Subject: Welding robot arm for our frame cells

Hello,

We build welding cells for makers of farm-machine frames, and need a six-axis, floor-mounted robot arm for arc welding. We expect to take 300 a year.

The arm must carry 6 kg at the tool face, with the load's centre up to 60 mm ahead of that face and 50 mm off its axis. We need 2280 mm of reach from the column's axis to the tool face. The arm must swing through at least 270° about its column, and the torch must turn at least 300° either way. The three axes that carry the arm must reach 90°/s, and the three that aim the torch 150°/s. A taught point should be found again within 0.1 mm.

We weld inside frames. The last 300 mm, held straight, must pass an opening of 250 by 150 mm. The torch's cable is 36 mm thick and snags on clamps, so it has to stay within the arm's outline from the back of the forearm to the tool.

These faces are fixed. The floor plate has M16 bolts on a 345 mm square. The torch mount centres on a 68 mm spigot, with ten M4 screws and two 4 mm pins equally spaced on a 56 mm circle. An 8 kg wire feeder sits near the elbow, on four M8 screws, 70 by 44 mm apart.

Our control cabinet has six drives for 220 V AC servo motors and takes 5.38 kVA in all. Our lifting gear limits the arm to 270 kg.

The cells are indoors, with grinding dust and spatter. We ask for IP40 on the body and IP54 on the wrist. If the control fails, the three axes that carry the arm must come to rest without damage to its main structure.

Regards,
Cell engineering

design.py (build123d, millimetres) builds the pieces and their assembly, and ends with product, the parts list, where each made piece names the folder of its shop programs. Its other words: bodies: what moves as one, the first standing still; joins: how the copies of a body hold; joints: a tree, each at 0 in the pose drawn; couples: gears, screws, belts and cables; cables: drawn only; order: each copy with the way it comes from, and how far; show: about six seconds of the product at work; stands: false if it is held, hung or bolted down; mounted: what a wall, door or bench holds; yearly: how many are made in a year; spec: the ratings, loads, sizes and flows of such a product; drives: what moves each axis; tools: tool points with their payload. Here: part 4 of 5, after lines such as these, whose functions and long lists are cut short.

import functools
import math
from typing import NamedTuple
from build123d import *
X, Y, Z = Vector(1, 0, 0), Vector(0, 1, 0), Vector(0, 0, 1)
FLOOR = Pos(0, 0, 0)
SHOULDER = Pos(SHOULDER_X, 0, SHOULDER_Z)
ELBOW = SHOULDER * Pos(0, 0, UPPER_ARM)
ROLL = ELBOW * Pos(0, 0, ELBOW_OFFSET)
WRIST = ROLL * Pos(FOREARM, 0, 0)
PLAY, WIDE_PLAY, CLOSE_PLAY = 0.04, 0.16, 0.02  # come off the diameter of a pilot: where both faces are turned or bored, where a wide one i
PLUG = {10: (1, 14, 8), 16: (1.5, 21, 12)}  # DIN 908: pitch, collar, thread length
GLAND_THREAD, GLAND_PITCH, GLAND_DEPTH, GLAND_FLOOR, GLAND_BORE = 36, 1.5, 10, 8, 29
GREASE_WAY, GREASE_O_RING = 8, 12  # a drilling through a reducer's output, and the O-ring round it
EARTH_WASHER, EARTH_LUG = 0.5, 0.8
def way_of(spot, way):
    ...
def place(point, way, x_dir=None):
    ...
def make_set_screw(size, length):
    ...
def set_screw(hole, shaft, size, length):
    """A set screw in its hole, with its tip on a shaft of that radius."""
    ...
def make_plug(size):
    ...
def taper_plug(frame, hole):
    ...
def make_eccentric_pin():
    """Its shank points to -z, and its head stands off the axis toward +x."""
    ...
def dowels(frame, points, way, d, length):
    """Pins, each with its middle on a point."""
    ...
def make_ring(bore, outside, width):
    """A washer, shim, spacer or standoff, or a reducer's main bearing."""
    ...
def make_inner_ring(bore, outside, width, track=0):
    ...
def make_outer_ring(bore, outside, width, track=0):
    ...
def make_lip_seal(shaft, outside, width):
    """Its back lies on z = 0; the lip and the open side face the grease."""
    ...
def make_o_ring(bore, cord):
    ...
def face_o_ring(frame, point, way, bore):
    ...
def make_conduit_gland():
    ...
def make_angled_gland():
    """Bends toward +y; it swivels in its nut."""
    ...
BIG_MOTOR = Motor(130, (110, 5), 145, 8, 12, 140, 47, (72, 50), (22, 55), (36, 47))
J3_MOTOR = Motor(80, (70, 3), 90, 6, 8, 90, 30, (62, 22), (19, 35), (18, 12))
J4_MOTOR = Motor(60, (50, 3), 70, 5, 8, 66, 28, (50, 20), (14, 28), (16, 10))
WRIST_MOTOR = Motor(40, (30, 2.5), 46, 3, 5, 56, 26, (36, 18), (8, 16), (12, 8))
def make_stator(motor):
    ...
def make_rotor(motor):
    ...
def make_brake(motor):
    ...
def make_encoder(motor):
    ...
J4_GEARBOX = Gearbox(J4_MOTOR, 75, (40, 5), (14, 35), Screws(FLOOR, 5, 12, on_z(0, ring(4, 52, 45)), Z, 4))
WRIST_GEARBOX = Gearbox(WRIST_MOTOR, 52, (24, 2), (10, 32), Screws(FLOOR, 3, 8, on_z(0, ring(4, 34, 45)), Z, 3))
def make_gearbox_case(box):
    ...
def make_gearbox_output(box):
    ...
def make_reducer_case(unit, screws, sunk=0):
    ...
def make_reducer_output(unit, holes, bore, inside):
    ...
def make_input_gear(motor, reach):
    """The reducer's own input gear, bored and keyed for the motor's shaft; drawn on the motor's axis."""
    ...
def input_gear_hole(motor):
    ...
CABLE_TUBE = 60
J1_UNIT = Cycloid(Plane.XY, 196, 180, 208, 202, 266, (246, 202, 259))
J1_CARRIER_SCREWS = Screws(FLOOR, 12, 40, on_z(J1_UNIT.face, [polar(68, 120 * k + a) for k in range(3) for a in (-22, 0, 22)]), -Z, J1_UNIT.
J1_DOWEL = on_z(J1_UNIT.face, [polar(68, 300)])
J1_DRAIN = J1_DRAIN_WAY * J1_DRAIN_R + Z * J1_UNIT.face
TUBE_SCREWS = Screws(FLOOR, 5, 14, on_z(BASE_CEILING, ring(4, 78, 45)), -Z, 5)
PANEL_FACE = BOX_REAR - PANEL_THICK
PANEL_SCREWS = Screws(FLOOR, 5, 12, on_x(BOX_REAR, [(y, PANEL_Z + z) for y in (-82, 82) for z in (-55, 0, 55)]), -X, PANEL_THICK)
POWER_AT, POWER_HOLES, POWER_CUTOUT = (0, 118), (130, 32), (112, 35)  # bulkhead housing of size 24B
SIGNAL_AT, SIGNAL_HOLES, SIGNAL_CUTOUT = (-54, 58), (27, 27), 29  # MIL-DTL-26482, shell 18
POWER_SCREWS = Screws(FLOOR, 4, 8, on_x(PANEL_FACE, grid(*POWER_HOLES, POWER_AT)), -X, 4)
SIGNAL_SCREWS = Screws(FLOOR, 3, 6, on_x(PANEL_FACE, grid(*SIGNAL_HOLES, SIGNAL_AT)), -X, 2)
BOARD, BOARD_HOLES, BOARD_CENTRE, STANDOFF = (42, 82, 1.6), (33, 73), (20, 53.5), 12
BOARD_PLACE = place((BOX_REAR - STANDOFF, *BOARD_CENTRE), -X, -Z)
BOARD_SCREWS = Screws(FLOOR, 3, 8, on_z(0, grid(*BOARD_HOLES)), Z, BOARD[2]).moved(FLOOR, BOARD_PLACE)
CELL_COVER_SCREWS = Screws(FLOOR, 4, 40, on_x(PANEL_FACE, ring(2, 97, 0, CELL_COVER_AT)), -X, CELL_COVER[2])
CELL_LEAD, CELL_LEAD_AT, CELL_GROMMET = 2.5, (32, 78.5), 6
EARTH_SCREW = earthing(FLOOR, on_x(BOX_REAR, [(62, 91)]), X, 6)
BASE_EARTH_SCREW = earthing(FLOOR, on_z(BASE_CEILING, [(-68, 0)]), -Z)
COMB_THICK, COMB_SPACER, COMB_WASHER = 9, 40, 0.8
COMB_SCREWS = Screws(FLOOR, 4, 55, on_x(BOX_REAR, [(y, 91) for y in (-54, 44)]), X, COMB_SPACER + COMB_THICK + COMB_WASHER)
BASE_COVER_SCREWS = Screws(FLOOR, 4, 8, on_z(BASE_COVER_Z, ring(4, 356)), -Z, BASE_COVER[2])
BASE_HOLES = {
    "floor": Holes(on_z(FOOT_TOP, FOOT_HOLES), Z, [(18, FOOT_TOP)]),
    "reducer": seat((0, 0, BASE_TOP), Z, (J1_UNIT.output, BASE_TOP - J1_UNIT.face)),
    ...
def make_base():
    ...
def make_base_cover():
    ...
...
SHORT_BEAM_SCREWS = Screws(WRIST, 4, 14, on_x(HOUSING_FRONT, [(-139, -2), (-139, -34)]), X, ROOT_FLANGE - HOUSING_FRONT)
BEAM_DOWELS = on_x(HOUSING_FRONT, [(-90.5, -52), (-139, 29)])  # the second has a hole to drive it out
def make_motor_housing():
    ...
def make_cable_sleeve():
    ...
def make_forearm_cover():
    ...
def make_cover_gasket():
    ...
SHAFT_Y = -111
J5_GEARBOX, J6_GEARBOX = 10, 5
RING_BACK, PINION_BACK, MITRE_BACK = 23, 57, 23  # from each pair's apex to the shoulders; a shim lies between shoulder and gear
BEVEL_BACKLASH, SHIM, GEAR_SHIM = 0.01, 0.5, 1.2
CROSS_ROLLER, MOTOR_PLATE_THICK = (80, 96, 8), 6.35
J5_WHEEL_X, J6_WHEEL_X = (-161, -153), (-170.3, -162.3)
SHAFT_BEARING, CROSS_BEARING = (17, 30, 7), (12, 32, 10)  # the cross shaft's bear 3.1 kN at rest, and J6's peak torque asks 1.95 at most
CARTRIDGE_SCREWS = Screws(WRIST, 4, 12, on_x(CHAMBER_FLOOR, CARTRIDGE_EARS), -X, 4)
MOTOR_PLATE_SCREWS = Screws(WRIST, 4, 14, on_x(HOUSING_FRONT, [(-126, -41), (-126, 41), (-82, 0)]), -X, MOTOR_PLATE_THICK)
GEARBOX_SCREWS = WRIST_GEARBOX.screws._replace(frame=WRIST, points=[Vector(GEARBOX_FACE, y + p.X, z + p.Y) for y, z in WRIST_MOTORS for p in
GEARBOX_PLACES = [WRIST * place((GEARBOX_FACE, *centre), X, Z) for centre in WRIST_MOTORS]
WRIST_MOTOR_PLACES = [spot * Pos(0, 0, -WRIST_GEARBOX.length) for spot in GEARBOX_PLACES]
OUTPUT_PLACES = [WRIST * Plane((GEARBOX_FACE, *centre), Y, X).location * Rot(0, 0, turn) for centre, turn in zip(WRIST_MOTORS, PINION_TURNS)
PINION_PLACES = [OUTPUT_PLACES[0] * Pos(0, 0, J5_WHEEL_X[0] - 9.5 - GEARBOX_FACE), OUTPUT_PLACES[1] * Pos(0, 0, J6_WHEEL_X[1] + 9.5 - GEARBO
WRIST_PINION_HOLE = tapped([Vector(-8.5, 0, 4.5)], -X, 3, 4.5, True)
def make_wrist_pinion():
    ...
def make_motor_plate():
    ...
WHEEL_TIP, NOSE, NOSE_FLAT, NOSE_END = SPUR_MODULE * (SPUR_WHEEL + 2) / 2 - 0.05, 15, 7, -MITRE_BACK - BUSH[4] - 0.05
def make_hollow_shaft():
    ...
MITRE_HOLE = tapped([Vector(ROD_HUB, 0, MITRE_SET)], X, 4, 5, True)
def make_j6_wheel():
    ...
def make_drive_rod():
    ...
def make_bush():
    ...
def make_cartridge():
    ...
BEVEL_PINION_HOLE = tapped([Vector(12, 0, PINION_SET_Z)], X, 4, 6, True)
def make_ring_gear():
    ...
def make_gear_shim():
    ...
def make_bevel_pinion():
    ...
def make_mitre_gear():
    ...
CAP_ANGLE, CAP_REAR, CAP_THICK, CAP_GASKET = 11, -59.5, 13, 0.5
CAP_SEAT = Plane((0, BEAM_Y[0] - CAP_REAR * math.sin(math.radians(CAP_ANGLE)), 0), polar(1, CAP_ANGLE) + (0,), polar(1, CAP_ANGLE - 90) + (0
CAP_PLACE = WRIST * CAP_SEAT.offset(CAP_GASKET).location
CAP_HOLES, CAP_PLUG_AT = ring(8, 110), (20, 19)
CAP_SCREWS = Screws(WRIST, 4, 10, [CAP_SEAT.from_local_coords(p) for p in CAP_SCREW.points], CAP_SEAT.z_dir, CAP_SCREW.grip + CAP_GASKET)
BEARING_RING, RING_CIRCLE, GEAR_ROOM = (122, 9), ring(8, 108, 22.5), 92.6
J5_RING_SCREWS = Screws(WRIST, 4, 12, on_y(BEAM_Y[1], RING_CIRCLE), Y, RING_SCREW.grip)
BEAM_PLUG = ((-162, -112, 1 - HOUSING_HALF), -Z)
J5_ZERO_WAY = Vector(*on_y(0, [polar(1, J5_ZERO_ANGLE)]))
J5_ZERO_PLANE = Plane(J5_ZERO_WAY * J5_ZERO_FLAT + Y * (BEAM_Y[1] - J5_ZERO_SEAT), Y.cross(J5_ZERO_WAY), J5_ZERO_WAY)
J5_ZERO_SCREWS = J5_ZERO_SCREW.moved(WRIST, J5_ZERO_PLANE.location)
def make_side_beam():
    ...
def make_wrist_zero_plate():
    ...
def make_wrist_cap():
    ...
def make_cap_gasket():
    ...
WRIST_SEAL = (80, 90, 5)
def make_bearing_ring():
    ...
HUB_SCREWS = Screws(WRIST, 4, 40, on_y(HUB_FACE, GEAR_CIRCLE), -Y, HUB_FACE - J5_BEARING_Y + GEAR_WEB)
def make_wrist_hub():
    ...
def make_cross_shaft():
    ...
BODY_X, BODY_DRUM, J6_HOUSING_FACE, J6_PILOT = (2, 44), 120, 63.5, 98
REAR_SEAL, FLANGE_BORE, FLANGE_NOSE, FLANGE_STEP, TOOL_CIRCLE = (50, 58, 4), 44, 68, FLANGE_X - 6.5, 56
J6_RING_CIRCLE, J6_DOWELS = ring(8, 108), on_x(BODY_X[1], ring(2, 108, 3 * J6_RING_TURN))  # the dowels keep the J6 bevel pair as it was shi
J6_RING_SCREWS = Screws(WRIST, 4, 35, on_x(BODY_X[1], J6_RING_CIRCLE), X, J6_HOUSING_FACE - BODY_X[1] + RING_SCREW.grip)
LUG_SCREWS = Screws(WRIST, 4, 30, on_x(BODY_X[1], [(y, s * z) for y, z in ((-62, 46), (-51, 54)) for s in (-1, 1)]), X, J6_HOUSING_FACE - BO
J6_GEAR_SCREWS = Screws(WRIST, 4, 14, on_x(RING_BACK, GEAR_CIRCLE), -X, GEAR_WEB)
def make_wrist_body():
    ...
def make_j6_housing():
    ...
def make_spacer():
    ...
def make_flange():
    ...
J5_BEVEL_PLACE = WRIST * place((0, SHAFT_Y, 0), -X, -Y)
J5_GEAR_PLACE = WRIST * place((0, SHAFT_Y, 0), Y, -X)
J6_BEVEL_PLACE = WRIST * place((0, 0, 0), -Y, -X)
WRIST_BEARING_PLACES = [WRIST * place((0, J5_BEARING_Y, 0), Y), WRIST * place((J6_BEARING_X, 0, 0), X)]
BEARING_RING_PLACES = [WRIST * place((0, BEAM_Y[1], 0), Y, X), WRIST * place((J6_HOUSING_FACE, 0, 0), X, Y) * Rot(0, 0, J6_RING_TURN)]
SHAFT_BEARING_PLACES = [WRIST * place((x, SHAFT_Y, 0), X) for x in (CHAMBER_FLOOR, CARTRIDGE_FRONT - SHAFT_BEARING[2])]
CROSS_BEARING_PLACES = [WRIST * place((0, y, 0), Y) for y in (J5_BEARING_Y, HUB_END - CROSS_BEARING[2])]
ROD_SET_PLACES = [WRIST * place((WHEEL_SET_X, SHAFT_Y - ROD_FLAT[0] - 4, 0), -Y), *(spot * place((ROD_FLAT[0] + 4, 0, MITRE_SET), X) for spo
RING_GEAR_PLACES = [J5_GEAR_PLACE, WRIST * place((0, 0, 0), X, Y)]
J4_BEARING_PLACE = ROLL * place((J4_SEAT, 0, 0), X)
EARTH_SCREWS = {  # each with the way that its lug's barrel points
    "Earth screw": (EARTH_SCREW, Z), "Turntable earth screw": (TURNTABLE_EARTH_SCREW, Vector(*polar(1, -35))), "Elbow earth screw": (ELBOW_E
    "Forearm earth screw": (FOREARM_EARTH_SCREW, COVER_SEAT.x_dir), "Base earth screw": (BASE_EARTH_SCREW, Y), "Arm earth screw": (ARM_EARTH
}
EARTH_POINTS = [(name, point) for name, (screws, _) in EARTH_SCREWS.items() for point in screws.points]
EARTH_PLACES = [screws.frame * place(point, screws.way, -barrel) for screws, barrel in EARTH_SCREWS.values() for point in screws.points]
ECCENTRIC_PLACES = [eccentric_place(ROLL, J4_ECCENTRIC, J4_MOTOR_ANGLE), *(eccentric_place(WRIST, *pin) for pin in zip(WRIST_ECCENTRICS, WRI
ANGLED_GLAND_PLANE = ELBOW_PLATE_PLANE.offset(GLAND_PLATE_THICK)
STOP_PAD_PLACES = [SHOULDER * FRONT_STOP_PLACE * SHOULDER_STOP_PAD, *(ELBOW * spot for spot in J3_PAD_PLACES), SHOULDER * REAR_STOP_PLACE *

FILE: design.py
TAPER_PLUGS = [(FLOOR, TURNTABLE_HOLES["J2 outlet"]), (SHOULDER, ARM_HOLES["J3 inlet"]), *((ELBOW, ELBOW_HOLES[name]) for name in ("J3 outlet", "J4 inlet", "J4 outlet")), (FLOOR, BASE_HOLES["drain plug"])]
BIG_MOTOR_PLACES, BIG_ROTOR_PLACES = [J1_MOTOR_PLACE, J2_MOTOR_PLACE], [J1_ROTOR_PLACE, J2_MOTOR_PLACE]

if __name__ == "__main__":
    assembly = Compound(children=[
        FLOOR * make_base(),  # Base-1
        FLOOR * make_connector_plate(),  # Connector plate-1
        *PANEL_SCREWS.copies(),  # Connector plate screw
        place((PANEL_FACE, *POWER_AT), -X, Y) * make_power_socket(),  # Power socket-1
        *POWER_SCREWS.copies(),  # Socket screw
        place((PANEL_FACE, *SIGNAL_AT), -X, Y) * make_signal_socket(),  # Signal socket-1
        *SIGNAL_SCREWS.copies(),  # Signal socket screw
        *[place(p, -X) * make_ring(3, 4.2, STANDOFF) for p in PANEL_HOLES["standoffs"].points],  # Standoff
        BOARD_PLACE * make_battery_board(),  # Battery board-1
        *BOARD_SCREWS.copies(),  # Board screw
        place((PANEL_FACE, *CELL_LEAD_AT), -X) * make_battery_grommet(),  # Battery grommet-1
        FLOOR * make_battery_cover(),  # Battery cover-1
        *CELL_COVER_SCREWS.copies(),  # Battery cover screw
        *[spot * make_ring(4.3, 8, EARTH_WASHER) for spot in EARTH_PLACES],  # Earth washer
        *[spot * Pos(0, 0, EARTH_WASHER) * make_earth_lug() for spot in EARTH_PLACES],  # Earth lug
        *EARTH_SCREW.copies(),  # Earth screw
        *BASE_EARTH_SCREW.copies(),  # Base earth screw
        *[s.frame * place(p, s.way) * make_ring(4.3, 8, COMB_SPACER) for s in (COMB_SCREWS, LEAD_COMB_SCREWS) for p in s.points],  # Comb spacer
        FLOOR * make_cable_comb(),  # Cable comb-1
        *[s.frame * place(p + s.way * (s.grip - COMB_WASHER), s.way) * make_ring(4.3, 9, COMB_WASHER) for s in (COMB_SCREWS, LEAD_COMB_SCREWS) for p in s.points],  # Comb washer
        *COMB_SCREWS.copies(),  # Comb screw
        LABEL_PLACE * make_rating_plate(),  # Rating plate-1
        FLOOR * make_base_cover(),  # Base cover-1
        *BASE_COVER_SCREWS.copies(),  # Base cover screw
        FLOOR * make_cable_tube(),  # Cable tube-1
        *TUBE_SCREWS.copies(),  # Cable tube screw
        Pos(0, 0, TUBE_O_RING_Z) * make_o_ring(CABLE_TUBE, 2),  # Cable tube O-ring-1
        place((0, 0, CHAMBER_TOP + 7), -Z) * make_lip_seal(CABLE_TUBE, 72, 7),  # Cable tube seal-1
        *[face_o_ring(*face, GREASE_O_RING) for face in ((FLOOR, J1_DRAIN, Z), (ELBOW, J3_INLET, Y))],  # Grease O-ring

        FLOOR * make_reducer_case(J1_UNIT, J1_CASE_SCREWS),  # J1 reducer case-1
        FLOOR * make_reducer_output(J1_UNIT, J1_OUTPUT_HOLES, CABLE_TUBE + PLAY, J1_OUTPUT_INSIDE),  # J1 reducer output-1
        FLOOR * make_j1_input(),  # J1 reducer input-1
        *J1_UNIT.bearings(),  # J1 main bearing
        FLOOR * J1_UNIT.seal(),  # J1 reducer seal-1
        FLOOR * J1_UNIT.o_ring(),  # J1 O-ring-1
        *J1_CARRIER_SCREWS.copies(),  # J1 output screw
        *J1_CASE_SCREWS.copies(),  # J1 case screw
        *[*dowels(FLOOR, J1_DOWEL, Z, 8, 20), *dowels(SHOULDER, J2_DOWEL, Y, 8, 20), *dowels(ELBOW, J3_DOWEL, Y, 8, 20)],  # Output dowel
        FLOOR * make_centre_gear(),  # Centre gear-1
        Pos(0, 0, GEAR_BEARING_Z) * make_inner_ring(*GEAR_BEARING, 1.5),  # Gear bearing inner-1
        Pos(0, 0, GEAR_BEARING_Z) * make_outer_ring(*GEAR_BEARING, 1.5),  # Gear bearing outer-1
        *J1_GEAR_SCREWS.copies(),  # Centre gear screw
        *[spot * make_stator(BIG_MOTOR) for spot in BIG_MOTOR_PLACES],  # Large stator
        *[spot * make_rotor(BIG_MOTOR) for spot in BIG_ROTOR_PLACES],  # Large rotor
        *[spot * make_brake(BIG_MOTOR) for spot in BIG_MOTOR_PLACES],  # Large brake
        *[spot * make_encoder(BIG_MOTOR) for spot in BIG_MOTOR_PLACES],  # Large encoder
        *[face_o_ring(*face, BIG_MOTOR.pilot[0]) for face in ((FLOOR, (*J1_MOTOR_AT, J1_MOTOR_Z), Z), (SHOULDER, (0, J2_FLANGE_Y[1], 0), Y))],  # Large motor O-ring
        *J1_MOTOR_SCREWS.copies(),  # J1 motor screw
        J1_ROTOR_PLACE * make_j1_pinion(),  # J1 pinion-1
        *[spot * set_screw(input_gear_hole(motor), motor.shaft[0] / 2, 6, 8) for spot, motor in zip([*BIG_ROTOR_PLACES, J3_MOTOR_PLACE], (BIG_MOTOR, BIG_MOTOR, J3_MOTOR))],  # Input set screw
        FLOOR * make_turntable(),  # Turntable-1
        FLOOR * Pos(J1_STOP_AT) * make_stop_sleeve(),  # Stop sleeve-1
        FLOOR * Pos(J1_STOP_AT) * make_buffer(),  # Buffer-1
        Pos(*J1_STOP_AT, J1_STOP_Z[0] - J1_STOP_WASHER[2]) * make_ring(*J1_STOP_WASHER),  # Buffer washer-1
        *J1_STOP_SCREW.copies(),  # Buffer screw
        *[spot * make_plug(10) for spot in (place(*TURNTABLE_PLUGS[0]), place(*TURNTABLE_PLUGS[1]), WRIST * place(*BEAM_PLUG))],  # Small grease plug
        *[taper_plug(*spot) for spot in TAPER_PLUGS],  # Taper plug
        FLOOR * make_gland_plate(),  # Harness plate-1
        *GLAND_PLATE_SCREWS.copies(),  # Harness plate screw
        *TURNTABLE_EARTH_SCREW.copies(),  # Turntable earth screw
        place(GLAND_HOLE.points[0], -Y, X) * make_conduit_gland(),  # Conduit gland-1
        *[SHOULDER * spot * make_shoulder_stop() for spot in (FRONT_STOP_PLACE, REAR_STOP_PLACE)],  # Shoulder stop
        *J2_STOP_SCREWS.copies(),  # Shoulder stop screw
        *[spot * make_buffer_pad() for spot in STOP_PAD_PLACES],  # Buffer pad
        *J2_PAD_SCREWS.copies(),  # Shoulder pad screw
        *REAR_STOP_SCREWS.copies(),  # Rear stop screw
        *REAR_PAD_SCREWS.copies(),  # Rear pad screw
        *[*J2_STOP_SCREWS.hollow_dowels(), *REAR_STOP_SCREWS.hollow_dowels()],  # Large stop dowel

        SHOULDER * make_reducer_case(J2_UNIT, J2_CASE_SCREWS, 5),  # J2 reducer case-1
        SHOULDER * make_reducer_output(J2_UNIT, J2_OUTPUT_HOLES, 10, J2_OUTPUT_INSIDE),  # J2 reducer output-1
        J2_MOTOR_PLACE * make_input_gear(BIG_MOTOR, 116),  # J2 input gear-1
        *[SHOULDER * bearing for bearing in J2_UNIT.bearings()],  # J2 main bearing
        SHOULDER * J2_UNIT.seal(),  # J2 reducer seal-1
        SHOULDER * J2_UNIT.o_ring(),  # J2 O-ring-1
        *J2_CASE_SCREWS.copies(),  # J2 case screw
        SHOULDER * make_motor_flange(),  # Motor flange-1
        face_o_ring(SHOULDER, (0, J2_FLANGE_Y[0], 0), Y, J2_THROAT),  # Motor flange O-ring-1
        *J2_FLANGE_SCREWS.copies(),  # Motor flange screw
        *J2_MOTOR_SCREWS.copies(),  # J2 motor screw
        SHOULDER * make_upper_arm(),  # Upper arm-1
        face_o_ring(SHOULDER, (0, J2_UNIT.face, 0), Y, HUB_O_RING),  # Hub O-ring-1
        *[SHOULDER * Pos(0, HARNESS_Y, z) * make_grommet() for z in GROMMET_Z],  # Harness grommet
        *[SHOULDER * spot * make_lower_hub_washer() for spot in LOWER_WASHER_PLACES],  # Lower hub washer
        *LOWER_HUB_SCREWS.copies(),  # Lower hub screw
        *[ELBOW * spot * make_upper_hub_washer() for spot in UPPER_WASHER_PLACES],  # Upper hub washer
        *UPPER_HUB_SCREWS.copies(),  # Upper hub screw
        *[spot * make_plug(16) for spot in (SHOULDER * place((0, LOWER_FLOOR, 0), -Y), CAP_PLACE * Pos(*CAP_PLUG_AT, CAP_THICK - 2))],  # Large grease plug
        *[SHOULDER * place((0, y, z), -Y, X) * make_arm_plate() for z, y in ARM_PADS],  # Arm plate
        *ARM_PLATE_SCREWS.copies(),  # Arm plate screw
        *BLANKING_SCREWS.copies(),  # Blanking screw
        *ARM_EARTH_SCREW.copies(),  # Arm earth screw
        ELBOW * make_elbow_stop(),  # Elbow stop-1
        *J3_STOP_SCREWS.copies(),  # Elbow stop screw
        *J3_STOP_SCREWS.hollow_dowels(),  # Small stop dowel
        *J3_PAD_SCREWS.copies(),  # Elbow pad screw
        *J3_UPPER_PAD_SCREWS.copies(),  # Upper pad screw

        ELBOW * make_reducer_case(J3_UNIT, J3_CASE_SCREWS),  # J3 reducer case-1
        ELBOW * make_reducer_output(J3_UNIT, J3_OUTPUT_HOLES, 0, J3_OUTPUT_INSIDE),  # J3 reducer output-1
        J3_MOTOR_PLACE * make_input_gear(J3_MOTOR, 124),  # J3 input gear-1
        *[ELBOW * bearing for bearing in J3_UNIT.bearings()],  # J3 main bearing
        ELBOW * J3_UNIT.seal(),  # J3 reducer seal-1
        ELBOW * J3_UNIT.o_ring(),  # J3 O-ring-1
        *J3_CASE_SCREWS.copies(),  # J3 case screw
        J3_MOTOR_PLACE * make_stator(J3_MOTOR),  # J3 stator-1
        J3_MOTOR_PLACE * make_rotor(J3_MOTOR),  # J3 rotor-1
        J3_MOTOR_PLACE * make_brake(J3_MOTOR),  # J3 brake-1
        J3_MOTOR_PLACE * make_encoder(J3_MOTOR),  # J3 encoder-1
        face_o_ring(ELBOW, (0, J3_MOTOR_Y, 0), Y, J3_MOTOR.pilot[0]),  # J3 motor O-ring-1
        *J3_MOTOR_SCREWS.copies(),  # J3 motor screw
        ELBOW * make_elbow_housing(),  # Elbow housing-1
        ELBOW * make_motor_cover(),  # Motor cover-1
        *TUB_SCREWS.copies(),  # Motor cover screw
        ELBOW * make_side_cover(),  # Side cover-1
        *SIDE_COVER_SCREWS.copies(),  # Side cover screw
        ELBOW * ELBOW_PLATE_PLANE.location * make_elbow_plate(),  # Elbow plate-1
        *ELBOW_PLATE_SCREWS.copies(),  # Elbow plate screw
        ELBOW * ANGLED_GLAND_PLANE.location * make_angled_gland(),  # Angled gland-1
        ROLL * make_rear_cover(),  # Rear cover-1
        *REAR_COVER_SCREWS.copies(),  # Rear cover screw

        ROLL * make_j4_shaft(),  # J4 shaft-1
        J4_BEARING_PLACE * make_inner_ring(*J4_BEARING),  # J4 bearing inner-1
        J4_BEARING_PLACE * make_outer_ring(*J4_BEARING),  # J4 bearing outer-1
        ROLL * make_j4_bearing_ring(),  # J4 bearing ring-1
        ROLL * place((sum(J4_O_RING_X) / 2, 0, 0), X) * make_o_ring(J4_O_RING, 2),  # J4 ring O-ring-1
        *J4_RING_SCREWS.copies(),  # J4 ring screw
        ROLL * place((J4_FRONT, 0, 0), -X) * make_lip_seal(*J4_FRONT_SEAL),  # J4 front seal-1
        ROLL * make_drive_plate(),  # Drive plate-1
        ROLL * place((PLATE_SPIGOT - J4_REAR_SEAL[2], 0, 0), X) * make_lip_seal(*J4_REAR_SEAL),  # J4 rear seal-1
        ROLL * make_drive_o_ring(),  # Drive plate O-ring-1
        *DRIVE_PLATE_SCREWS.copies(),  # Drive plate screw
        *[spot * make_eccentric_pin() for spot in ECCENTRIC_PLACES],  # Eccentric pin
        *ELBOW_EARTH_SCREW.copies(),  # Elbow earth screw
        J4_MOTOR_PLACE * make_stator(J4_MOTOR),  # J4 stator-1
        J4_MOTOR_PLACE * make_rotor(J4_MOTOR),  # J4 rotor-1
        J4_MOTOR_PLACE * make_brake(J4_MOTOR),  # J4 brake-1
        J4_MOTOR_PLACE * make_encoder(J4_MOTOR),  # J4 encoder-1
        J4_GEARBOX_PLACE * make_gearbox_case(J4_GEARBOX),  # J4 gearbox case-1
        J4_PINION_PLACE * make_gearbox_output(J4_GEARBOX),  # J4 gearbox output-1
        J4_GEARBOX_PLACE * Pos(0, 0, GEARBOX_O_RING[1] / 2) * make_o_ring(J4_GEARBOX.pilot[0], GEARBOX_O_RING[0]),  # J4 gearbox O-ring-1
        *[ROLL * place(p + X * GEARBOX_SCREW_SEAT, X) * make_ring(*SEALING_WASHER) for p in J4_GEARBOX_SCREWS.points],  # Sealing washer
        *J4_GEARBOX_SCREWS.copies(),  # J4 motor screw
        J4_PINION_PLACE * make_j4_pinion(),  # J4 pinion-1
        J4_PINION_PLACE * set_screw(J4_PINION_HOLE, J4_PINION_BORE / 2, 4, 6),  # J4 set screw-1
        ROLL * make_lead_comb(),  # Lead comb-1
        *LEAD_COMB_SCREWS.copies(),  # Lead comb screw
        ROLL * make_roll_ring(),  # Roll ring-1
        face_o_ring(ROLL, (J4_BEARING_FACE, 0, 0), X, ROLL_O_RING),  # Roll ring O-ring-1
        *RING_SCREWS.copies(),  # Roll ring screw
        ROLL * make_cable_sleeve(),  # Cable sleeve-1
        *[spot * make_sleeve_bush() for spot in (ROLL * place((J4_REAR, 0, 0), X), WRIST * place((HOUSING_STEP - HOUSING_WALL, 0, 0), -X))],  # Sleeve bush
        WRIST * place((HOUSING_REAR + 10, 0, 0), X, Y) * make_lead_grommet(),  # Lead grommet-1
        ROLL * make_zero_plate(),  # Zero plate-1
        *ZERO_SCREWS.copies(),  # Zero plate screw
        ROLL * make_forearm_tube(),  # Forearm tube-1
        *ROOT_SCREWS.copies(),  # Tube root screw
        *NOSE_SCREWS.copies(),  # Tube nose screw
        *dowels(ROLL, NOSE_DOWELS + ROOT_DOWEL, X, 6, 16),  # Tube dowel

        WRIST * make_motor_housing(),  # Motor housing-1
        *FOREARM_EARTH_SCREW.copies(),  # Forearm earth screw
        WRIST * COVER_SEAT.location * make_cover_gasket(),  # Cover gasket-1
        COVER_PLACE * make_forearm_cover(),  # Forearm cover-1
        *COVER_SCREWS.copies(),  # Forearm cover screw
        WRIST * make_side_beam(),  # Side beam-1
        *LONG_BEAM_SCREWS.copies(),  # Long beam screw
        *SHORT_BEAM_SCREWS.copies(),  # Short beam screw
        *dowels(WRIST, BEAM_DOWELS, X, 4, 12),  # Beam dowel
        WRIST * make_motor_plate(),  # Motor plate-1
        *MOTOR_PLATE_SCREWS.copies(),  # Motor plate screw
        WRIST_MOTOR_PLACES[0] * make_stator(WRIST_MOTOR),  # J5 stator-1
        WRIST_MOTOR_PLACES[0] * make_rotor(WRIST_MOTOR),  # J5 rotor-1
        WRIST_MOTOR_PLACES[0] * make_brake(WRIST_MOTOR),  # J5 brake-1
        WRIST_MOTOR_PLACES[0] * make_encoder(WRIST_MOTOR),  # J5 encoder-1
        GEARBOX_PLACES[0] * make_gearbox_case(WRIST_GEARBOX),  # J5 gearbox case-1
        OUTPUT_PLACES[0] * make_gearbox_output(WRIST_GEARBOX),  # J5 gearbox output-1
        WRIST_MOTOR_PLACES[1] * make_stator(WRIST_MOTOR),  # J6 stator-1
        WRIST_MOTOR_PLACES[1] * make_rotor(WRIST_MOTOR),  # J6 rotor-1
        WRIST_MOTOR_PLACES[1] * make_brake(WRIST_MOTOR),  # J6 brake-1
        WRIST_MOTOR_PLACES[1] * make_encoder(WRIST_MOTOR),  # J6 encoder-1
        GEARBOX_PLACES[1] * make_gearbox_case(WRIST_GEARBOX),  # J6 gearbox case-1
        OUTPUT_PLACES[1] * make_gearbox_output(WRIST_GEARBOX),  # J6 gearbox output-1
        *GEARBOX_SCREWS.copies(),  # Gearbox screw
        *[spot * make_wrist_pinion() for spot in PINION_PLACES],  # Wrist pinion
        *[spot * set_screw(WRIST_PINION_HOLE, 5, 3, 3) for spot in PINION_PLACES],  # Pinion set screw
        WRIST * make_cartridge(),  # Cartridge-1
        *CARTRIDGE_SCREWS.copies(),  # Cartridge screw
        *[spot * make_inner_ring(*SHAFT_BEARING) for spot in SHAFT_BEARING_PLACES],  # Shaft bearing inner
        *[spot * make_outer_ring(*SHAFT_BEARING) for spot in SHAFT_BEARING_PLACES],  # Shaft bearing outer
        WRIST * make_hollow_shaft(),  # Hollow shaft-1
        *[WRIST * place((x, SHAFT_Y, 0), way) * make_bush() for x, way in ((J5_WHEEL_X[0], X), (NOSE_END, -X))],  # Bush
        WRIST * make_drive_rod(),  # Drive rod-1
        WRIST * make_j6_wheel(),  # J6 wheel-1
        *[spot * make_mitre_gear() for spot in (J5_BEVEL_PLACE, J5_GEAR_PLACE)],  # Mitre gear
        *[spot * make_set_screw(4, 4) for spot in ROD_SET_PLACES],  # Rod set screw
        *[spot * make_bevel_pinion() for spot in (J5_BEVEL_PLACE, J6_BEVEL_PLACE)],  # Bevel pinion
        *[spot * set_screw(BEVEL_PINION_HOLE, NOSE_FLAT, 4, 5) for spot in (J5_BEVEL_PLACE, J6_BEVEL_PLACE)],  # Bevel set screw
        *[spot * make_ring_gear() for spot in RING_GEAR_PLACES],  # Bevel ring gear
        *[spot * Pos(0, 0, RING_BACK - GEAR_SHIM) * make_gear_shim() for spot in RING_GEAR_PLACES],  # Gear shim
        *[spot * Pos(0, 0, PINION_BACK - SHIM) * make_ring(NOSE + 0.1, 21, SHIM) for spot in (J5_BEVEL_PLACE, J6_BEVEL_PLACE)],  # Pinion shim
        *[spot * Pos(0, 0, MITRE_BACK - SHIM) * make_ring(9.6, 16, SHIM) for spot in (J5_BEVEL_PLACE, J5_GEAR_PLACE)],  # Mitre shim
        WRIST * J5_ZERO_PLANE.location * make_wrist_zero_plate(),  # Wrist zero plate-1
        *J5_ZERO_SCREWS.copies(),  # Wrist zero screw
        WRIST * CAP_SEAT.location * make_cap_gasket(),  # Cap gasket-1
        CAP_PLACE * make_wrist_cap(),  # Wrist cap-1
        *CAP_SCREWS.copies(),  # Wrist cap screw
        *[spot * make_inner_ring(*CROSS_ROLLER) for spot in WRIST_BEARING_PLACES],  # Wrist bearing inner
        *[spot * make_outer_ring(*CROSS_ROLLER) for spot in WRIST_BEARING_PLACES],  # Wrist bearing outer
        *[spot * make_bearing_ring() for spot in BEARING_RING_PLACES],  # Bearing ring
        *[spot * place((0, 0, BEARING_RING[1]), -Z) * make_lip_seal(*WRIST_SEAL) for spot in BEARING_RING_PLACES],  # Wrist seal
        *J5_RING_SCREWS.copies(),  # J5 ring screw
        WRIST * make_wrist_hub(),  # Wrist hub-1
        *HUB_SCREWS.copies(),  # Wrist hub screw
        *[spot * make_inner_ring(*CROSS_BEARING) for spot in CROSS_BEARING_PLACES],  # Cross bearing inner
        *[spot * make_outer_ring(*CROSS_BEARING) for spot in CROSS_BEARING_PLACES],  # Cross bearing outer
        WRIST * make_cross_shaft(),  # Cross shaft-1
        WRIST * make_wrist_body(),  # Wrist body-1
        WRIST * place((BODY_X[0], 0, 0), X) * make_lip_seal(*REAR_SEAL),  # Rear seal-1
        WRIST * make_j6_housing(),  # J6 housing-1
        *dowels(WRIST, J6_DOWELS, X, 4, 12),  # J6 housing dowel
        *LUG_SCREWS.copies(),  # J6 housing screw
        *J6_RING_SCREWS.copies(),  # J6 ring screw
        WRIST * make_spacer(),  # Spacer-1
        *J6_GEAR_SCREWS.copies(),  # Ring gear screw
        WRIST * make_flange(),  # Flange-1
    ])

# ================================================================ parts list
SCREWS = {
    **{name: screws for name, (screws, _) in EARTH_SCREWS.items()}, "Comb screw": COMB_SCREWS, "Lead comb screw": LEAD_COMB_SCREWS, "Battery cover screw": CELL_COVER_SCREWS, "Base cover screw": BASE_COVER_SCREWS,
    "Connector plate screw": PANEL_SCREWS, "Socket screw": POWER_SCREWS, "Signal socket screw": SIGNAL_SCREWS, "Board screw": BOARD_SCREWS, "Cable tube screw": TUBE_SCREWS,
    "Rear stop screw": REAR_STOP_SCREWS, "Rear pad screw": REAR_PAD_SCREWS, "Upper pad screw": J3_UPPER_PAD_SCREWS,
    "J1 output screw": J1_CARRIER_SCREWS, "J1 case screw": J1_CASE_SCREWS, "Centre gear screw": J1_GEAR_SCREWS, "J1 motor screw": J1_MOTOR_SCREWS, "Buffer screw": J1_STOP_SCREW,
    "Harness plate screw": GLAND_PLATE_SCREWS, "Shoulder stop screw": J2_STOP_SCREWS, "Shoulder pad screw": J2_PAD_SCREWS, "J2 case screw": J2_CASE_SCREWS,
    "Motor flange screw": J2_FLANGE_SCREWS, "J2 motor screw": J2_MOTOR_SCREWS, "Lower hub screw": LOWER_HUB_SCREWS, "Upper hub screw": UPPER_HUB_SCREWS,
    "Arm plate screw": ARM_PLATE_SCREWS, "Blanking screw": BLANKING_SCREWS, "Elbow stop screw": J3_STOP_SCREWS, "Elbow pad screw": J3_PAD_SCREWS,
    "J3 case screw": J3_CASE_SCREWS, "J3 motor screw": J3_MOTOR_SCREWS, "Motor cover screw": TUB_SCREWS, "Side cover screw": SIDE_COVER_SCREWS, "Elbow plate screw": ELBOW_PLATE_SCREWS, "Rear cover screw": REAR_COVER_SCREWS,
    "J4 ring screw": J4_RING_SCREWS, "Wrist zero screw": J5_ZERO_SCREWS, "Drive plate screw": DRIVE_PLATE_SCREWS, "J4 motor screw": J4_GEARBOX_SCREWS, "Roll ring screw": RING_SCREWS,
    "Zero plate screw": ZERO_SCREWS, "Tube root screw": ROOT_SCREWS, "Tube nose screw": NOSE_SCREWS, "Forearm cover screw": COVER_SCREWS, "Long beam screw": LONG_BEAM_SCREWS,
    "Short beam screw": SHORT_BEAM_SCREWS, "Motor plate screw": MOTOR_PLATE_SCREWS, "Gearbox screw": GEARBOX_SCREWS, "Cartridge screw": CARTRIDGE_SCREWS, "Wrist cap screw": CAP_SCREWS,
    "J5 ring screw": J5_RING_SCREWS, "Wrist hub screw": HUB_SCREWS, "J6 housing screw": LUG_SCREWS, "J6 ring screw": J6_RING_SCREWS, "Ring gear screw": J6_GEAR_SCREWS,
}

COUNT = {"Harness grommet": 2, "Standoff": 4, "J1 main bearing": 2, "J2 main bearing": 2, "J3 main bearing": 2, "Arm plate": 2, "Tube dowel": 3, "Beam dowel": 2, "Bush": 2,
         "J6 housing dowel": 2, "Shoulder stop": 2, "Large stop dowel": 4, "Small stop dowel": 2, "Sealing washer": 4, "Lower hub washer": len(LOWER_WASHER_PLACES), "Upper hub washer": len(UPPER_WASHER_PLACES),
         "Shaft bearing inner": 2, "Shaft bearing outer": 2, "Cross bearing inner": 2, "Cross bearing outer": 2, **{name: len(screws.points) for name, screws in SCREWS.items()}}
RED, BLACK, BLACKENED, BRIGHT, AMBER = "#d8121a paint", "black paint", "blackened steel", "steel", "#c96a12 plastic"
IRON, DUCTILE, CAST_ALLOY, ALLOY, SHEET_ALLOY = "cast iron", "ductile iron", "aluminium A356", "aluminium 6061-T6", "aluminium 5052-H32"
MILD, C45, GEAR_STEEL = "mild steel S235", "steel C45", "case-hardening steel 16MnCr5"
MADE = {
    "Base": (IRON, BLACK), "Turntable": (IRON, RED), "Upper arm": (DUCTILE, RED), "Elbow housing": (CAST_ALLOY, RED), "Forearm tube": (CAST_ALLOY, RED), "Motor housing": (CAST_ALLOY, RED),
    "Side beam": (CAST_ALLOY, RED), "Wrist body": (CAST_ALLOY, RED), "Motor cover": (CAST_ALLOY, BLACK), "Forearm cover": (CAST_ALLOY, BLACK),
    "Connector plate": (MILD, BLACK), "Rating plate": (SHEET_ALLOY, "dark grey paint"), "Harness plate": (MILD, BLACK), "Elbow plate": (MILD, "zinc steel"), "Arm plate": ("stainless steel 304", "stainless steel"),
    "Rear cover": (CAST_ALLOY, BLACK), "Zero plate": (SHEET_ALLOY, BLACK), "Wrist zero plate": (SHEET_ALLOY, RED), "Cover gasket": ("rubber NBR", "black rubber"), "Cap gasket": ("rubber NBR", "black rubber"),
    "Side cover": (ALLOY, BLACK), "Wrist cap": (ALLOY, BLACK), "J6 housing": (ALLOY, RED), "Shoulder stop": (MILD, BLACKENED), "Elbow stop": (MILD, BLACKENED),
    "Battery cover": (ALLOY, BLACK), "Base cover": (SHEET_ALLOY, BLACK), "Lower hub washer": (C45, BLACKENED), "Upper hub washer": (C45, BLACKENED), "Gear shim": (C45, BRIGHT),
    "Cable comb": ("TPU", AMBER), "Lead comb": ("TPU", AMBER), "Harness grommet": ("rubber NBR", "black rubber"), "Lead grommet": ("rubber NBR", "black rubber"),
    "Buffer pad": ("TPU", AMBER), "Buffer": ("TPU", AMBER), "Drive plate": (ALLOY, "aluminium"), "Motor plate": (ALLOY, "aluminium"),
    "Cable tube": (MILD, BRIGHT), "Centre gear": (GEAR_STEEL, BRIGHT), "J1 pinion": (GEAR_STEEL, BRIGHT), "Stop sleeve": (C45, BLACKENED), "Motor flange": (C45, BRIGHT),
    "J4 shaft": (GEAR_STEEL, BRIGHT), "J4 pinion": (GEAR_STEEL, BRIGHT), "J4 bearing ring": (C45, BLACKENED), "Roll ring": (C45, BLACKENED), "Cable sleeve": (ALLOY, "aluminium"), "Sleeve bush": ("acetal (POM)", "black plastic"),
    "Wrist pinion": (GEAR_STEEL, BRIGHT), "Hollow shaft": (GEAR_STEEL, BRIGHT), "J6 wheel": (GEAR_STEEL, BRIGHT), "Drive rod": ("hardened shaft steel", BRIGHT), "Cartridge": (ALLOY, "aluminium"),
    "Bearing ring": (C45, BLACKENED), "Wrist hub": (C45, BRIGHT), "Cross shaft": (C45, BRIGHT), "Spacer": (C45, BRIGHT), "Flange": (C45, BLACKENED), "Battery board": ("FR4", "green plastic"),
}
STANDARD = {
    "Standoff": f"STANDOFF M3x{STANDOFF}", "Comb washer": "ISO7089 M4", "Output dowel": "ISO2338 8x20", "Tube dowel": "ISO2338 6x16", "Beam dowel": "ISO2338 4x12", "J6 housing dowel": "ISO2338 4x12",
    "Input set screw": "ISO4026 M6x8", "J4 set screw": "ISO4026 M4x6", "Pinion set screw": "ISO4026 M3x3", "Rod set screw": "ISO4026 M4x4", "Grease O-ring": f"ORING {GREASE_O_RING}x2",
    "Bevel set screw": "ISO4026 M4x5", "Cable tube O-ring": f"ORING {CABLE_TUBE}x2", "J1 O-ring": f"ORING {J1_UNIT.body - 3}x2", "J2 O-ring": f"ORING {J2_UNIT.body - 3}x2", "J3 O-ring": f"ORING {J3_UNIT.body - 3}x2",
    "Large motor O-ring": f"ORING {BIG_MOTOR.pilot[0]}x2", "J3 motor O-ring": f"ORING {J3_MOTOR.pilot[0]}x2", "Motor flange O-ring": f"ORING {J2_THROAT}x2", "Hub O-ring": f"ORING {HUB_O_RING}x2",
    "J4 ring O-ring": f"ORING {J4_O_RING}x2", "Roll ring O-ring": f"ORING {ROLL_O_RING}x2", "J4 gearbox O-ring": f"ORING {J4_GEARBOX.pilot[0]}x{GEARBOX_O_RING[0]}",
    "Shaft bearing inner": "BEARING 6903", "Shaft bearing outer": "BEARING 6903", "Cross bearing inner": "BEARING 6201", "Cross bearing outer": "BEARING 6201",
    **{name: f"{'ISO10642' if screws.countersunk else 'ISO4762'} M{screws.size}x{screws.length}" for name, screws in SCREWS.items()},
}
J1_REDUCER, J2_REDUCER, J3_REDUCER = 36.75, 161, 153
J1_NAME = f"hollow cycloidal reducer 100C, {J1_REDUCER}:1, 980 N m, with main bearings and seal"
J2_NAME = f"cycloidal reducer 110E, {J2_REDUCER}:1, 1078 N m, with main bearings, seal and input gear"
J3_NAME = f"cycloidal reducer 40E, {J3_REDUCER}:1, 412 N m, with main bearings, seal and input gear"


def bought(name, grams, finish=BRIGHT, material="steel", tapped=()):
    threads = [thread for holes in tapped for thread in holes.threads()]
    return {"bought": name, "grams": grams, "finish": finish, "material": material, **({"threads": threads} if threads else {})}


def threaded(name, grams, size, pitch, length, finish=BRIGHT, material="steel"):
    return {**bought(name, grams, finish, material), "threads": [{"male": True, "d": size, "pitch": pitch, "from": [0, 0, 0], "to": [0, 0, -length]}]}


def rubber(name, grams):
    return bought(name, grams, "black rubber", "rubber NBR")


def servo(prefix, name, grams):
    stator, rotor, brake, encoder = grams
    return {f"{prefix} stator": bought(name, stator, BLACK, "aluminium"), f"{prefix} rotor": bought(name, rotor), f"{prefix} brake": bought(name, brake, BLACK), f"{prefix} encoder": bought(name, encoder, BLACK, "aluminium")}


def gearmotor(prefix, box, rating, ratio, grams):
    name = f"AC servo motor {box.motor.frame} frame, 220 V {rating}, with 24 V brake, absolute encoder and sealed planetary gearbox {ratio}:1, 3 arcmin"
    return {**servo(prefix, name, grams[:4]), f"{prefix} gearbox case": bought(name, grams[4], "aluminium", "aluminium", [box.screws.tap()]), f"{prefix} gearbox output": bought(name, grams[5])}


BOUGHT = {
    **servo("Large", "AC servo motor 130 frame, 220 V 2.4 kW 7.7 N m, 3000 rpm, 4500 at most, with shaft seal, 24 V brake and absolute encoder", (7000, 2300, 1500, 300)),
    **servo("J3", "AC servo motor 80 frame, 220 V 1 kW 3.2 N m, 3000 rpm, 5000 at most, with shaft seal, 24 V brake and absolute encoder", (2100, 750, 650, 120)),
    **gearmotor("J4", J4_GEARBOX, "400 W 1.27 N m", J4_GEARBOX_RATIO, (900, 320, 380, 70, 550, 400)),
    **{name: part for axis, ratio in (("J5", J5_GEARBOX), ("J6", J6_GEARBOX)) for name, part in gearmotor(axis, WRIST_GEARBOX, "100 W 0.32 N m", ratio, (330, 110, 170, 40, 220, 160)).items()},
    "J1 reducer case": bought(J1_NAME, 7800), "J1 reducer output": bought(J1_NAME, 9000, tapped=J1_OUTPUT_HOLES[:1]), "J1 reducer input": bought(J1_NAME, 1200, tapped=[J1_GEAR_SCREWS.tap()]),
    "J1 main bearing": bought(J1_NAME, 720), "J1 reducer seal": rubber(J1_NAME, 60),
    "J2 reducer case": bought(J2_NAME, 5400), "J2 reducer output": bought(J2_NAME, 10100, tapped=J2_OUTPUT_HOLES[:1]), "J2 input gear": bought(J2_NAME, 500, tapped=[input_gear_hole(BIG_MOTOR)]),
    "J2 main bearing": bought(J2_NAME, 680), "J2 reducer seal": rubber(J2_NAME, 60),
    "J3 reducer case": bought(J3_NAME, 2700), "J3 reducer output": bought(J3_NAME, 5200, tapped=J3_OUTPUT_HOLES[:1]), "J3 input gear": bought(J3_NAME, 380, tapped=[input_gear_hole(J3_MOTOR)]),
    "J3 main bearing": bought(J3_NAME, 500), "J3 reducer seal": rubber(J3_NAME, 40),
    "Gear bearing inner": bought("ball bearing 61820, 100x125x13", 120), "Gear bearing outer": bought("ball bearing 61820, 100x125x13", 190),
    "J4 bearing inner": bought("crossed-roller bearing RB9016, 90x130x16", 300), "J4 bearing outer": bought("crossed-roller bearing RB9016, 90x130x16", 450),  # 45 kN static: it bears 2400 N m of tilt, and the forearm asks 560 at most
    "Wrist bearing inner": bought("crossed-roller bearing RA8008, 80x96x8", 42), "Wrist bearing outer": bought("crossed-roller bearing RA8008, 80x96x8", 68),
    "Bevel pinion": bought("hardened and lapped bevel pinion, module 1.5, 20 teeth, for 3:1", 55, tapped=[BEVEL_PINION_HOLE]), "Bevel ring gear": bought("hardened and lapped bevel ring gear, module 1.5, 60 teeth, for 3:1", 230),
    "Mitre gear": bought("hardened and lapped mitre gear, module 1.25, 20 teeth", 22, tapped=[MITRE_HOLE]), "Bush": bought("flanged wrapped bush 3/8 x 15/32 x 3/8, bronze with PTFE lining", 4, "bronze", "phosphor bronze"),
    "Pinion shim": bought("hardened and ground shim ring 15.1x21x0.5, in steps of 0.01", 0.7), "Mitre shim": bought("hardened and ground shim ring 9.6x16x0.5, in steps of 0.01", 0.5),
    "J4 rear seal": rubber("rotary shaft seal 70x85x8 NBR", 20), "J4 front seal": rubber("rotary shaft seal 100x115x9 NBR", 30), "Battery grommet": rubber("push-in grommet for a 6 hole and a 2.5 lead", 0.3),
    "Cable tube seal": rubber("rotary shaft seal 60x72x7 NBR", 12), "Wrist seal": rubber("rotary shaft seal 80x90x5 NBR", 10), "Rear seal": rubber("rotary shaft seal 50x58x4 NBR", 5),
    "Small grease plug": threaded("screw plug M10x1 with captive seal", 7, 10, PLUG[10][0], PLUG[10][2]), "Large grease plug": threaded("screw plug M16x1.5 with captive seal", 23, 16, PLUG[16][0], PLUG[16][2]),
    "Taper plug": threaded("taper pipe plug DIN 906 M10x1", 3, 10, 1, 8),
    "Large stop dowel": bought("hardened hollow dowel 16 m6 x 10.5 x 20", 18), "Small stop dowel": bought("hardened hollow dowel 12 m6 x 8.5 x 16", 7),
    "Drive plate O-ring": rubber("O-ring 130x2 NBR", 1.6), "Sealing washer": bought("bonded sealing washer M5, 5.7x9x1", 0.2, "zinc steel"),
    "Eccentric pin": bought("hardened eccentric adjusting pin, shank 4 f7, head 6 for an Allen key, throw 0.3", 1.8, BLACKENED), "Buffer washer": bought("large washer ISO 7093 M12, 13x37x3", 22, "zinc steel"),
    "Comb spacer": bought("spacer sleeve 4.3x8x40", 4, "aluminium", "aluminium"),
    "Earth washer": bought("toothed lock washer DIN 6798 A4.3", 0.14, "zinc steel"), "Earth lug": bought("ring cable lug M4 for 2.5 mm2, tinned", 1, "zinc steel", "copper"),
    "Power socket": bought("heavy-duty bulkhead socket size 24B with two levers, modular, keyed, 6 poles 70 A, 3 poles 40 A, 8 poles 16 A, 12 poles 10 A and earth, 250 V", 420, "grey paint", "aluminium"),
    "Signal socket": bought("bayonet box socket MIL-DTL-26482 18-32, keyed, 32 poles 7.5 A", 30, "aluminium", "aluminium"),
    "Conduit gland": threaded("conduit gland M36x1.5 for corrugated conduit NW 29, with strain relief", 110, GLAND_THREAD, GLAND_PITCH, GLAND_DEPTH, "chrome", "brass"),
    "Angled gland": threaded("swivelling 90 degree conduit gland M36x1.5 for corrugated conduit NW 29, with strain relief", 70, GLAND_THREAD, GLAND_PITCH, GLAND_DEPTH, "black plastic", "PA6"),
}


def each(*names):
    """Copies by name; a name without a number stands for all copies of that piece."""
    return [copy for name in names for copy in ([name] if name[-2] == "-" else [f"{name}-{k + 1}" for k in range(COUNT.get(name, 1))])]


def lugs(name):
    """The washers and lugs under the earth screws of that name."""
    return [[f"Earth {part}-{k + 1}" for k, (screws, _) in enumerate(EARTH_POINTS) if screws == name] for part in ("washer", "lug")]


def earth_parts(name):
    return [copy for copies in lugs(name) for copy in copies] + [name]


BODIES = {
    "base": each("Base"),
    "turntable": each("Turntable", "J1 reducer case", "J1 main bearing", "J1 reducer seal", "J1 O-ring", "J1 case screw", "Cable tube seal", "Gear bearing outer", "Large stator-1", "Large brake-1", "Large encoder-1", "J1 motor screw",
                      "Stop sleeve", "Buffer", "Buffer washer", "Buffer screw", "Small grease plug-1", "Small grease plug-2", "Harness plate", "Harness plate screw", "Conduit gland",
                      *earth_parts("Turntable earth screw"), "Large stop dowel", "Large motor O-ring-1", "Large motor O-ring-2", "Motor flange O-ring", "Taper plug-1",
                      "Shoulder stop", "Shoulder stop screw", "Buffer pad-1", "Shoulder pad screw", "Rear stop screw", "Buffer pad-4", "Rear pad screw",
                      "J2 reducer case", "J2 main bearing", "J2 reducer seal", "J2 O-ring", "J2 case screw",
                      "Motor flange", "Motor flange screw", "Large stator-2", "Large brake-2", "Large encoder-2", "J2 motor screw"),
    "centre gear": each("Centre gear", "J1 reducer input", "Centre gear screw", "Gear bearing inner"),
    "J1 rotor": each("Large rotor-1", "J1 pinion", "Input set screw-1"),
    "J2 rotor": each("Large rotor-2", "J2 input gear", "Input set screw-2"),
    "upper arm": each("Upper arm", "J2 reducer output", "Output dowel-2", "Lower hub screw", "J3 reducer output", "Output dowel-3", "Upper hub screw", "Large grease plug-1", "Arm plate", "Arm plate screw",
                      "Hub O-ring", "Harness grommet", "Blanking screw", "Elbow stop", "Elbow stop screw", "Buffer pad-2", "Elbow pad screw", "Buffer pad-3", "Upper pad screw",
                      "Lower hub washer", "Upper hub washer", "Grease O-ring-2", "Taper plug-2", "Small stop dowel", *earth_parts("Arm earth screw")),
    "elbow": each("Elbow housing", "J3 reducer case", "J3 main bearing", "J3 reducer seal", "J3 O-ring", "J3 case screw", "J3 stator", "J3 brake", "J3 encoder", "J3 motor screw", "Angled gland",
                  "J3 motor O-ring", "Taper plug-3", "Taper plug-4", "Taper plug-5", *earth_parts("Elbow earth screw"), "Elbow plate", "Elbow plate screw",
                  "Motor cover", "Motor cover screw", "Side cover", "Side cover screw", "Rear cover", "Rear cover screw", "Sleeve bush-1", "J4 bearing outer", "J4 bearing ring", "J4 ring screw", "J4 front seal",
                  "Drive plate", "Drive plate screw", "J4 rear seal", "J4 stator", "J4 brake", "J4 encoder", "J4 gearbox case", "J4 motor screw",
                  "J4 ring O-ring", "Drive plate O-ring", "J4 gearbox O-ring", "Sealing washer", "Eccentric pin-1",
                  "Lead comb", "Lead comb screw", "Comb spacer-3", "Comb spacer-4", "Comb washer-3", "Comb washer-4"),
    "J3 rotor": each("J3 rotor", "J3 input gear", "Input set screw-3"),
    "J4 pinion": each("J4 gearbox output", "J4 pinion", "J4 set screw"),
    "J4 rotor": each("J4 rotor"),
    "forearm": each("Forearm tube", "J4 shaft", "J4 bearing inner", "Roll ring", "Roll ring screw", "Cable sleeve", "Zero plate", "Zero plate screw", "Tube root screw", "Tube nose screw", "Tube dowel",
                    *earth_parts("Forearm earth screw"), "Roll ring O-ring", "Sleeve bush-2", "Lead grommet", "Eccentric pin-2", "Eccentric pin-3", "Wrist zero plate", "Wrist zero screw",
                    "Motor housing", "Cover gasket", "Forearm cover", "Forearm cover screw", "Side beam", "Long beam screw", "Short beam screw", "Beam dowel", "Small grease plug-3",
                    "Motor plate", "Motor plate screw", "Gearbox screw", *[f"{axis} {part}" for axis in ("J5", "J6") for part in ("stator", "brake", "encoder", "gearbox case")],
                    "Cartridge", "Cartridge screw", "Shaft bearing outer", "Cap gasket", "Wrist cap", "Wrist cap screw", "Large grease plug-2", "Wrist bearing outer-1", "Bearing ring-1", "Wrist seal-1", "J5 ring screw"),
    "hollow shaft": each("Hollow shaft", "Shaft bearing inner", "Bush", "Bevel pinion-1", "Bevel set screw-1", "Pinion shim-1"),
    "J5 pinion": each("J5 gearbox output", "Wrist pinion-1", "Pinion set screw-1"),
    "J5 rotor": each("J5 rotor"),
    "wrist": each("Wrist body", "Wrist hub", "Wrist hub screw", "Wrist bearing inner-1", "Bevel ring gear-1", "Gear shim-1", "Cross bearing outer", "Rear seal", "J6 housing", "J6 housing screw", "J6 housing dowel",
                  "Wrist bearing outer-2", "Bearing ring-2", "Wrist seal-2", "J6 ring screw"),
    "flange": each("Flange", "Wrist bearing inner-2", "Spacer", "Bevel ring gear-2", "Gear shim-2", "Ring gear screw"),
    "cross shaft": each("Cross shaft", "Cross bearing inner", "Mitre gear-2", "Mitre shim-2", "Rod set screw-3", "Bevel pinion-2", "Bevel set screw-2", "Pinion shim-2"),
    "drive rod": each("Drive rod", "J6 wheel", "Mitre gear-1", "Mitre shim-1", "Rod set screw-1", "Rod set screw-2"),
    "J6 pinion": each("J6 gearbox output", "Wrist pinion-2", "Pinion set screw-2"),
    "J6 rotor": each("J6 rotor"),
}


def at(frame, *point):
    return [round(v, 3) for v in (frame * Pos(*point or (0, 0, 0))).position]


def hinge(name, on, moves, frame, axis, *limits):
    return {"name": name, "type": "hinge", "on": on, "moves": moves, "at": at(frame), "axis": list(axis), **({"range": list(limits)} if limits else {})}


def geared(follows, drive, ratio, follower, driver, **more):
    return {"follows": follows, "drive": drive, "ratio": ratio, "between": each(follower, driver), **more}


def drive(joint, stator, rotor, rated, peak, speed, **more):
    return {"joint": joint, "by": each(stator, rotor), "rated": rated, "peak": peak, "speed": speed, "brake": True, **more}


def put(way, travel, *names):
    return {"put": [copy for name in names for copy in ([name] if name[0] == "@" else each(name))], "from": list(way), "travel": travel}


def first(*names):
    return {"put": each(*names)}


def screw(name):
    return put(SCREWS[name].way, SCREWS[name].length + 2, name)


def group(name, *steps):
    return {"group": name, "steps": list(steps)}


def motor_parts(prefix, number=1):
    return [f"{prefix} {part}-{number}" for part in ("stator", "rotor", "brake", "encoder")]


def reducer_parts(axis):
    return [f"{axis} reducer case", f"{axis} reducer output", f"{axis} main bearing", f"{axis} reducer seal"]


def earthed(name):
    return [*(put(SCREWS[name].way, 8, *copies) for copies in lugs(name)), screw(name)]


def padded(number, screws):
    return [put(SCREWS[screws].way, 10, f"Buffer pad-{number}"), screw(screws)]


def plugged(number):
    return put(TAPER_PLUGS[number - 1][1].way, 12, f"Taper plug-{number}")


def comb_steps(comb, way, first):
    return [put(way, 25, f"Comb spacer-{first}", f"Comb spacer-{first + 1}"), put(way, 10, comb), put(way, 5, f"Comb washer-{first}", f"Comb washer-{first + 1}")]


def stretched(name):
    """An O-ring is stretched into its groove, and "opened" is the nearest word."""
    return {"put": each(name), "in_place": "opened"}


ORDER = [
    first("Base"), plugged(6), *earthed("Base earth screw"), put(Z, 10, "Grease O-ring-1"),
    group("J1 reducer", first(*reducer_parts("J1"), "J1 reducer input"), stretched("J1 O-ring"), stretched("Cable tube O-ring"), put(Z, 10, "Centre gear"), screw("Centre gear screw"),
          put(Z, 15, "Gear bearing inner", "Gear bearing outer")),
    group("turntable", first("Turntable"), put(-Z, 80, "Cable tube seal"), put(-Z, 70, "@J1 reducer"), screw("J1 case screw"),
          put(-Z, 40, "Stop sleeve"), put(-Z, 45, "Buffer"), put(-Z, 5, "Buffer washer"), screw("Buffer screw"), *earthed("Turntable earth screw")),
    put(Z, 15, "Output dowel-1"), put(Z, 60, "@turntable"), screw("J1 output screw"), put(-Z, 340, "Cable tube"), screw("Cable tube screw"),
    group("J1 motor", first(*motor_parts("Large", 1)), put(-Z, 50, "J1 pinion"), put(way_of(J1_ROTOR_PLACE, -X), 12, "Input set screw-1")),
    put(Z, 10, "Large motor O-ring-1"), put(Z, 95, "@J1 motor"), screw("J1 motor screw"), put(-Y, 12, "Small grease plug-1"), put(Y, 12, "Small grease plug-2"),
    group("J2 reducer", first(*reducer_parts("J2")), stretched("J2 O-ring")),
    put(-Y, 30, "@J2 reducer"), screw("J2 case screw"), plugged(1),
    put(Y, 20, "Motor flange O-ring"), put(Y, 25, "Motor flange"), screw("Motor flange screw"), put(Y, 5, "Large motor O-ring-2"),
    group("J2 motor", first(*motor_parts("Large", 2)), put(-Y, 50, "J2 input gear"), put(way_of(J2_MOTOR_PLACE, -X), 12, "Input set screw-2")),
    put(Y, 120, "@J2 motor"), screw("J2 motor screw"),
    put(-Y, 10, "Harness plate"), screw("Harness plate screw"), put(-Y, 12, "Conduit gland"),
    group("shoulder stop", first("Shoulder stop-1"), *padded(1, "Shoulder pad screw")),
    put(-Y, 15, "Large stop dowel"), put(-Y, 80, "@shoulder stop"), screw("Shoulder stop screw"),
    group("elbow stop", first("Elbow stop"), *padded(2, "Elbow pad screw"), *padded(3, "Upper pad screw")),
    group("rear stop", first("Shoulder stop-2"), *padded(4, "Rear pad screw")),
    put(-Y, 60, "@rear stop"), screw("Rear stop screw"),
    group("upper arm", first("Upper arm"), put(Y, 12, "Small stop dowel"), put(Y, 15, "@elbow stop"), screw("Elbow stop screw"), put(-Y, 10, "Arm plate"), screw("Arm plate screw"), screw("Blanking screw"),
          put(Y, 15, "Output dowel-2", "Output dowel-3"), put(Y, 10, "Hub O-ring"), put(Y, 10, "Grease O-ring-2"), plugged(2), *earthed("Arm earth screw"),
          {"put": ["Harness grommet-1"], "path": [[0, 0, -30], [0, -80, 0]]}, {"put": ["Harness grommet-2"], "path": [[0, 0, 32], [0, -80, 0]]}),
    put(-Y, 80, "@upper arm"), put(-Y, 15, "Lower hub washer"), screw("Lower hub screw"), put(-Y, 15, "Large grease plug-1"),
    group("J3 reducer", first(*reducer_parts("J3")), stretched("J3 O-ring")),
    group("J3 motor", first(*motor_parts("J3")), put(-Y, 30, "J3 input gear"), put(way_of(J3_MOTOR_PLACE, -X), 12, "Input set screw-3")),
    group("J4 shaft", first("J4 shaft"), put(X, 25, "J4 bearing inner", "J4 bearing outer")),
    group("J4 ring", first("J4 bearing ring"), put(X, 12, "J4 front seal"), stretched("J4 ring O-ring")),
    group("J4 motor", first("Drive plate"), put(X, 12, "J4 rear seal"), put(X, 8, "Drive plate O-ring"), put(-X, 5, "J4 gearbox O-ring"),
          put(-X, 40, *motor_parts("J4"), "J4 gearbox case", "J4 gearbox output"), put(X, 12, "Sealing washer"), screw("J4 motor screw"),
          put(X, 32, "J4 pinion"), put(way_of(J4_PINION_PLACE, -X), 10, "J4 set screw")),
    group("elbow", first("Elbow housing"), put(-Y, 40, "@J3 reducer"), screw("J3 case screw"), put(Y, 105, "J3 motor O-ring"), put(Y, 230, "@J3 motor"), screw("J3 motor screw"), plugged(3), plugged(4), plugged(5),
          put(X, 85, "@J4 shaft"), put(X, 15, "@J4 ring"), screw("J4 ring screw"), *earthed("Elbow earth screw"), put(-X, 10, "Eccentric pin-1"), put(-X, 175, "@J4 motor"), screw("Drive plate screw"),
          *comb_steps("Lead comb", -X, 3), screw("Lead comb screw"), put(ELBOW_GLAND_WAY, 10, "Elbow plate"), screw("Elbow plate screw"), put(ELBOW_GLAND_WAY, 14, "Angled gland")),
    put(Y, 120, "@elbow"), put(-Y, 15, "Upper hub washer"), screw("Upper hub screw"),
    group("roll ring", first("Roll ring"), put(X, 12, "Tube dowel-3"), put(-Y, 8, "Zero plate"), screw("Zero plate screw")),
    put(X, 20, "Roll ring O-ring"), put(X, 24, "@roll ring"), screw("Roll ring screw"), put(X, 12, "Forearm tube"), screw("Tube root screw"), put(X, 12, "Tube dowel-1", "Tube dowel-2"),
    group("motor housing", first("Motor housing"), put(-X, 295, "Sleeve bush-2"), put(-X, 22, "Lead grommet"), put(X, 10, "Beam dowel")), put(X, 15, "@motor housing"),
    *[{"put": [copy], "path": [[-NOSE_SCREWS.length - 1, 0, 0], [0, p.Y, p.Z]]} for copy, p in zip(each("Tube nose screw"), NOSE_SCREWS.points)],
    group("wrist hub", first("Wrist hub"), put(Y, 14, "Cross bearing inner-2", "Cross bearing outer-2"), put(-Y, 18, "Cross bearing inner-1", "Cross bearing outer-1"), put(Y, 48, "Cross shaft"),
          put(-Y, 20, "Mitre shim-2"), put(-Y, 20, "Mitre gear-2"), put(-X, 8, "Rod set screw-3"), put(Y, 25, "Pinion shim-2"), put(Y, 25, "Bevel pinion-2"), put(-X, 8, "Bevel set screw-2"),
          put(-Y, 25, "Wrist bearing inner-1", "Wrist bearing outer-1"), put(-Y, 25, "Gear shim-1"), put(-Y, 25, "Bevel ring gear-1")),
    group("J5 ring", first("Bearing ring-1"), put(Y, 8, "Wrist seal-1")),
    group("J6 ring", first("Bearing ring-2"), put(X, 8, "Wrist seal-2")),
    group("hollow shaft", first("Hollow shaft"), put(-X, 12, "Bush-1"), put(X, 130, "Shaft bearing inner-1", "Shaft bearing outer-1")),
    group("drive rod", first("Drive rod"), put(-X, 20, "J6 wheel"), put(-Y, 8, "Rod set screw-1")),
    group("cartridge", first("Cartridge"), put(-X, 135, "@hollow shaft"), put(X, 42, "Shaft bearing inner-2", "Shaft bearing outer-2"), put(X, 36, "Pinion shim-1"), put(X, 36, "Bevel pinion-1"), put(-Y, 8, "Bevel set screw-1"), put(X, 12, "Bush-2"),
          put(-X, 160, "@drive rod"), put(X, 18, "Mitre shim-1"), put(X, 18, "Mitre gear-1"), put(-Y, 8, "Rod set screw-2")),
    group("wrist motors", first("Motor plate"), put(-X, 35, *motor_parts("J5"), "J5 gearbox case", "J5 gearbox output"), put(-X, 35, *motor_parts("J6"), "J6 gearbox case", "J6 gearbox output"), screw("Gearbox screw"),
          put(X, 22, "Wrist pinion-1"), put(way_of(PINION_PLACES[0], -X), 6, "Pinion set screw-1"), put(X, 22, "Wrist pinion-2"), put(way_of(PINION_PLACES[1], -X), 6, "Pinion set screw-2")),
    group("flange", first("Flange"), put(-X, 65, "Wrist bearing inner-2", "Wrist bearing outer-2"), put(-X, 65, "J6 housing"), put(-X, 58, "Spacer"), put(-X, 25, "Gear shim-2"), put(-X, 25, "Bevel ring gear-2"), screw("Ring gear screw")),
    group("wrist", first("Side beam"), put(-X, 180, "@cartridge"), screw("Cartridge screw"), put(Y, 30, "@wrist hub"), put(Y, 50, "@J5 ring"), screw("J5 ring screw"), put(Y, 45, "Wrist body"), screw("Wrist hub screw"),
          put(-X, 10, "Eccentric pin-2", "Eccentric pin-3"), put(-X, 35, "@wrist motors"), screw("Motor plate screw"), put(J5_ZERO_WAY, 5, "Wrist zero plate"), screw("Wrist zero screw"),
          put(X, 10, "J6 housing dowel"), put(X, 50, "@flange"), screw("J6 housing screw"), put(X, 40, "@J6 ring"), screw("J6 ring screw"), put(-X, 10, "Rear seal"),
          put(CAP_SEAT.z_dir, 10, "Cap gasket"), put(CAP_SEAT.z_dir, 15, "Wrist cap"), screw("Wrist cap screw"), put(CAP_SEAT.z_dir, 15, "Large grease plug-2"), put(-Z, 12, "Small grease plug-3")),
    put(X, 165, "@wrist"), screw("Long beam screw"), screw("Short beam screw"),
    put(-X, 845, "Cable sleeve"), *earthed("Forearm earth screw"),
    put(COVER_SEAT.z_dir, 20, "Cover gasket"), put(COVER_SEAT.z_dir, 20, "Forearm cover"), screw("Forearm cover screw"),
    put(Y, 50, "Motor cover"), screw("Motor cover screw"), put(-Y, 10, "Side cover"), screw("Side cover screw"),
    group("rear cover", first("Rear cover"), put(X, 10, "Sleeve bush-1")), put(-X, 70, "@rear cover"), screw("Rear cover screw"),
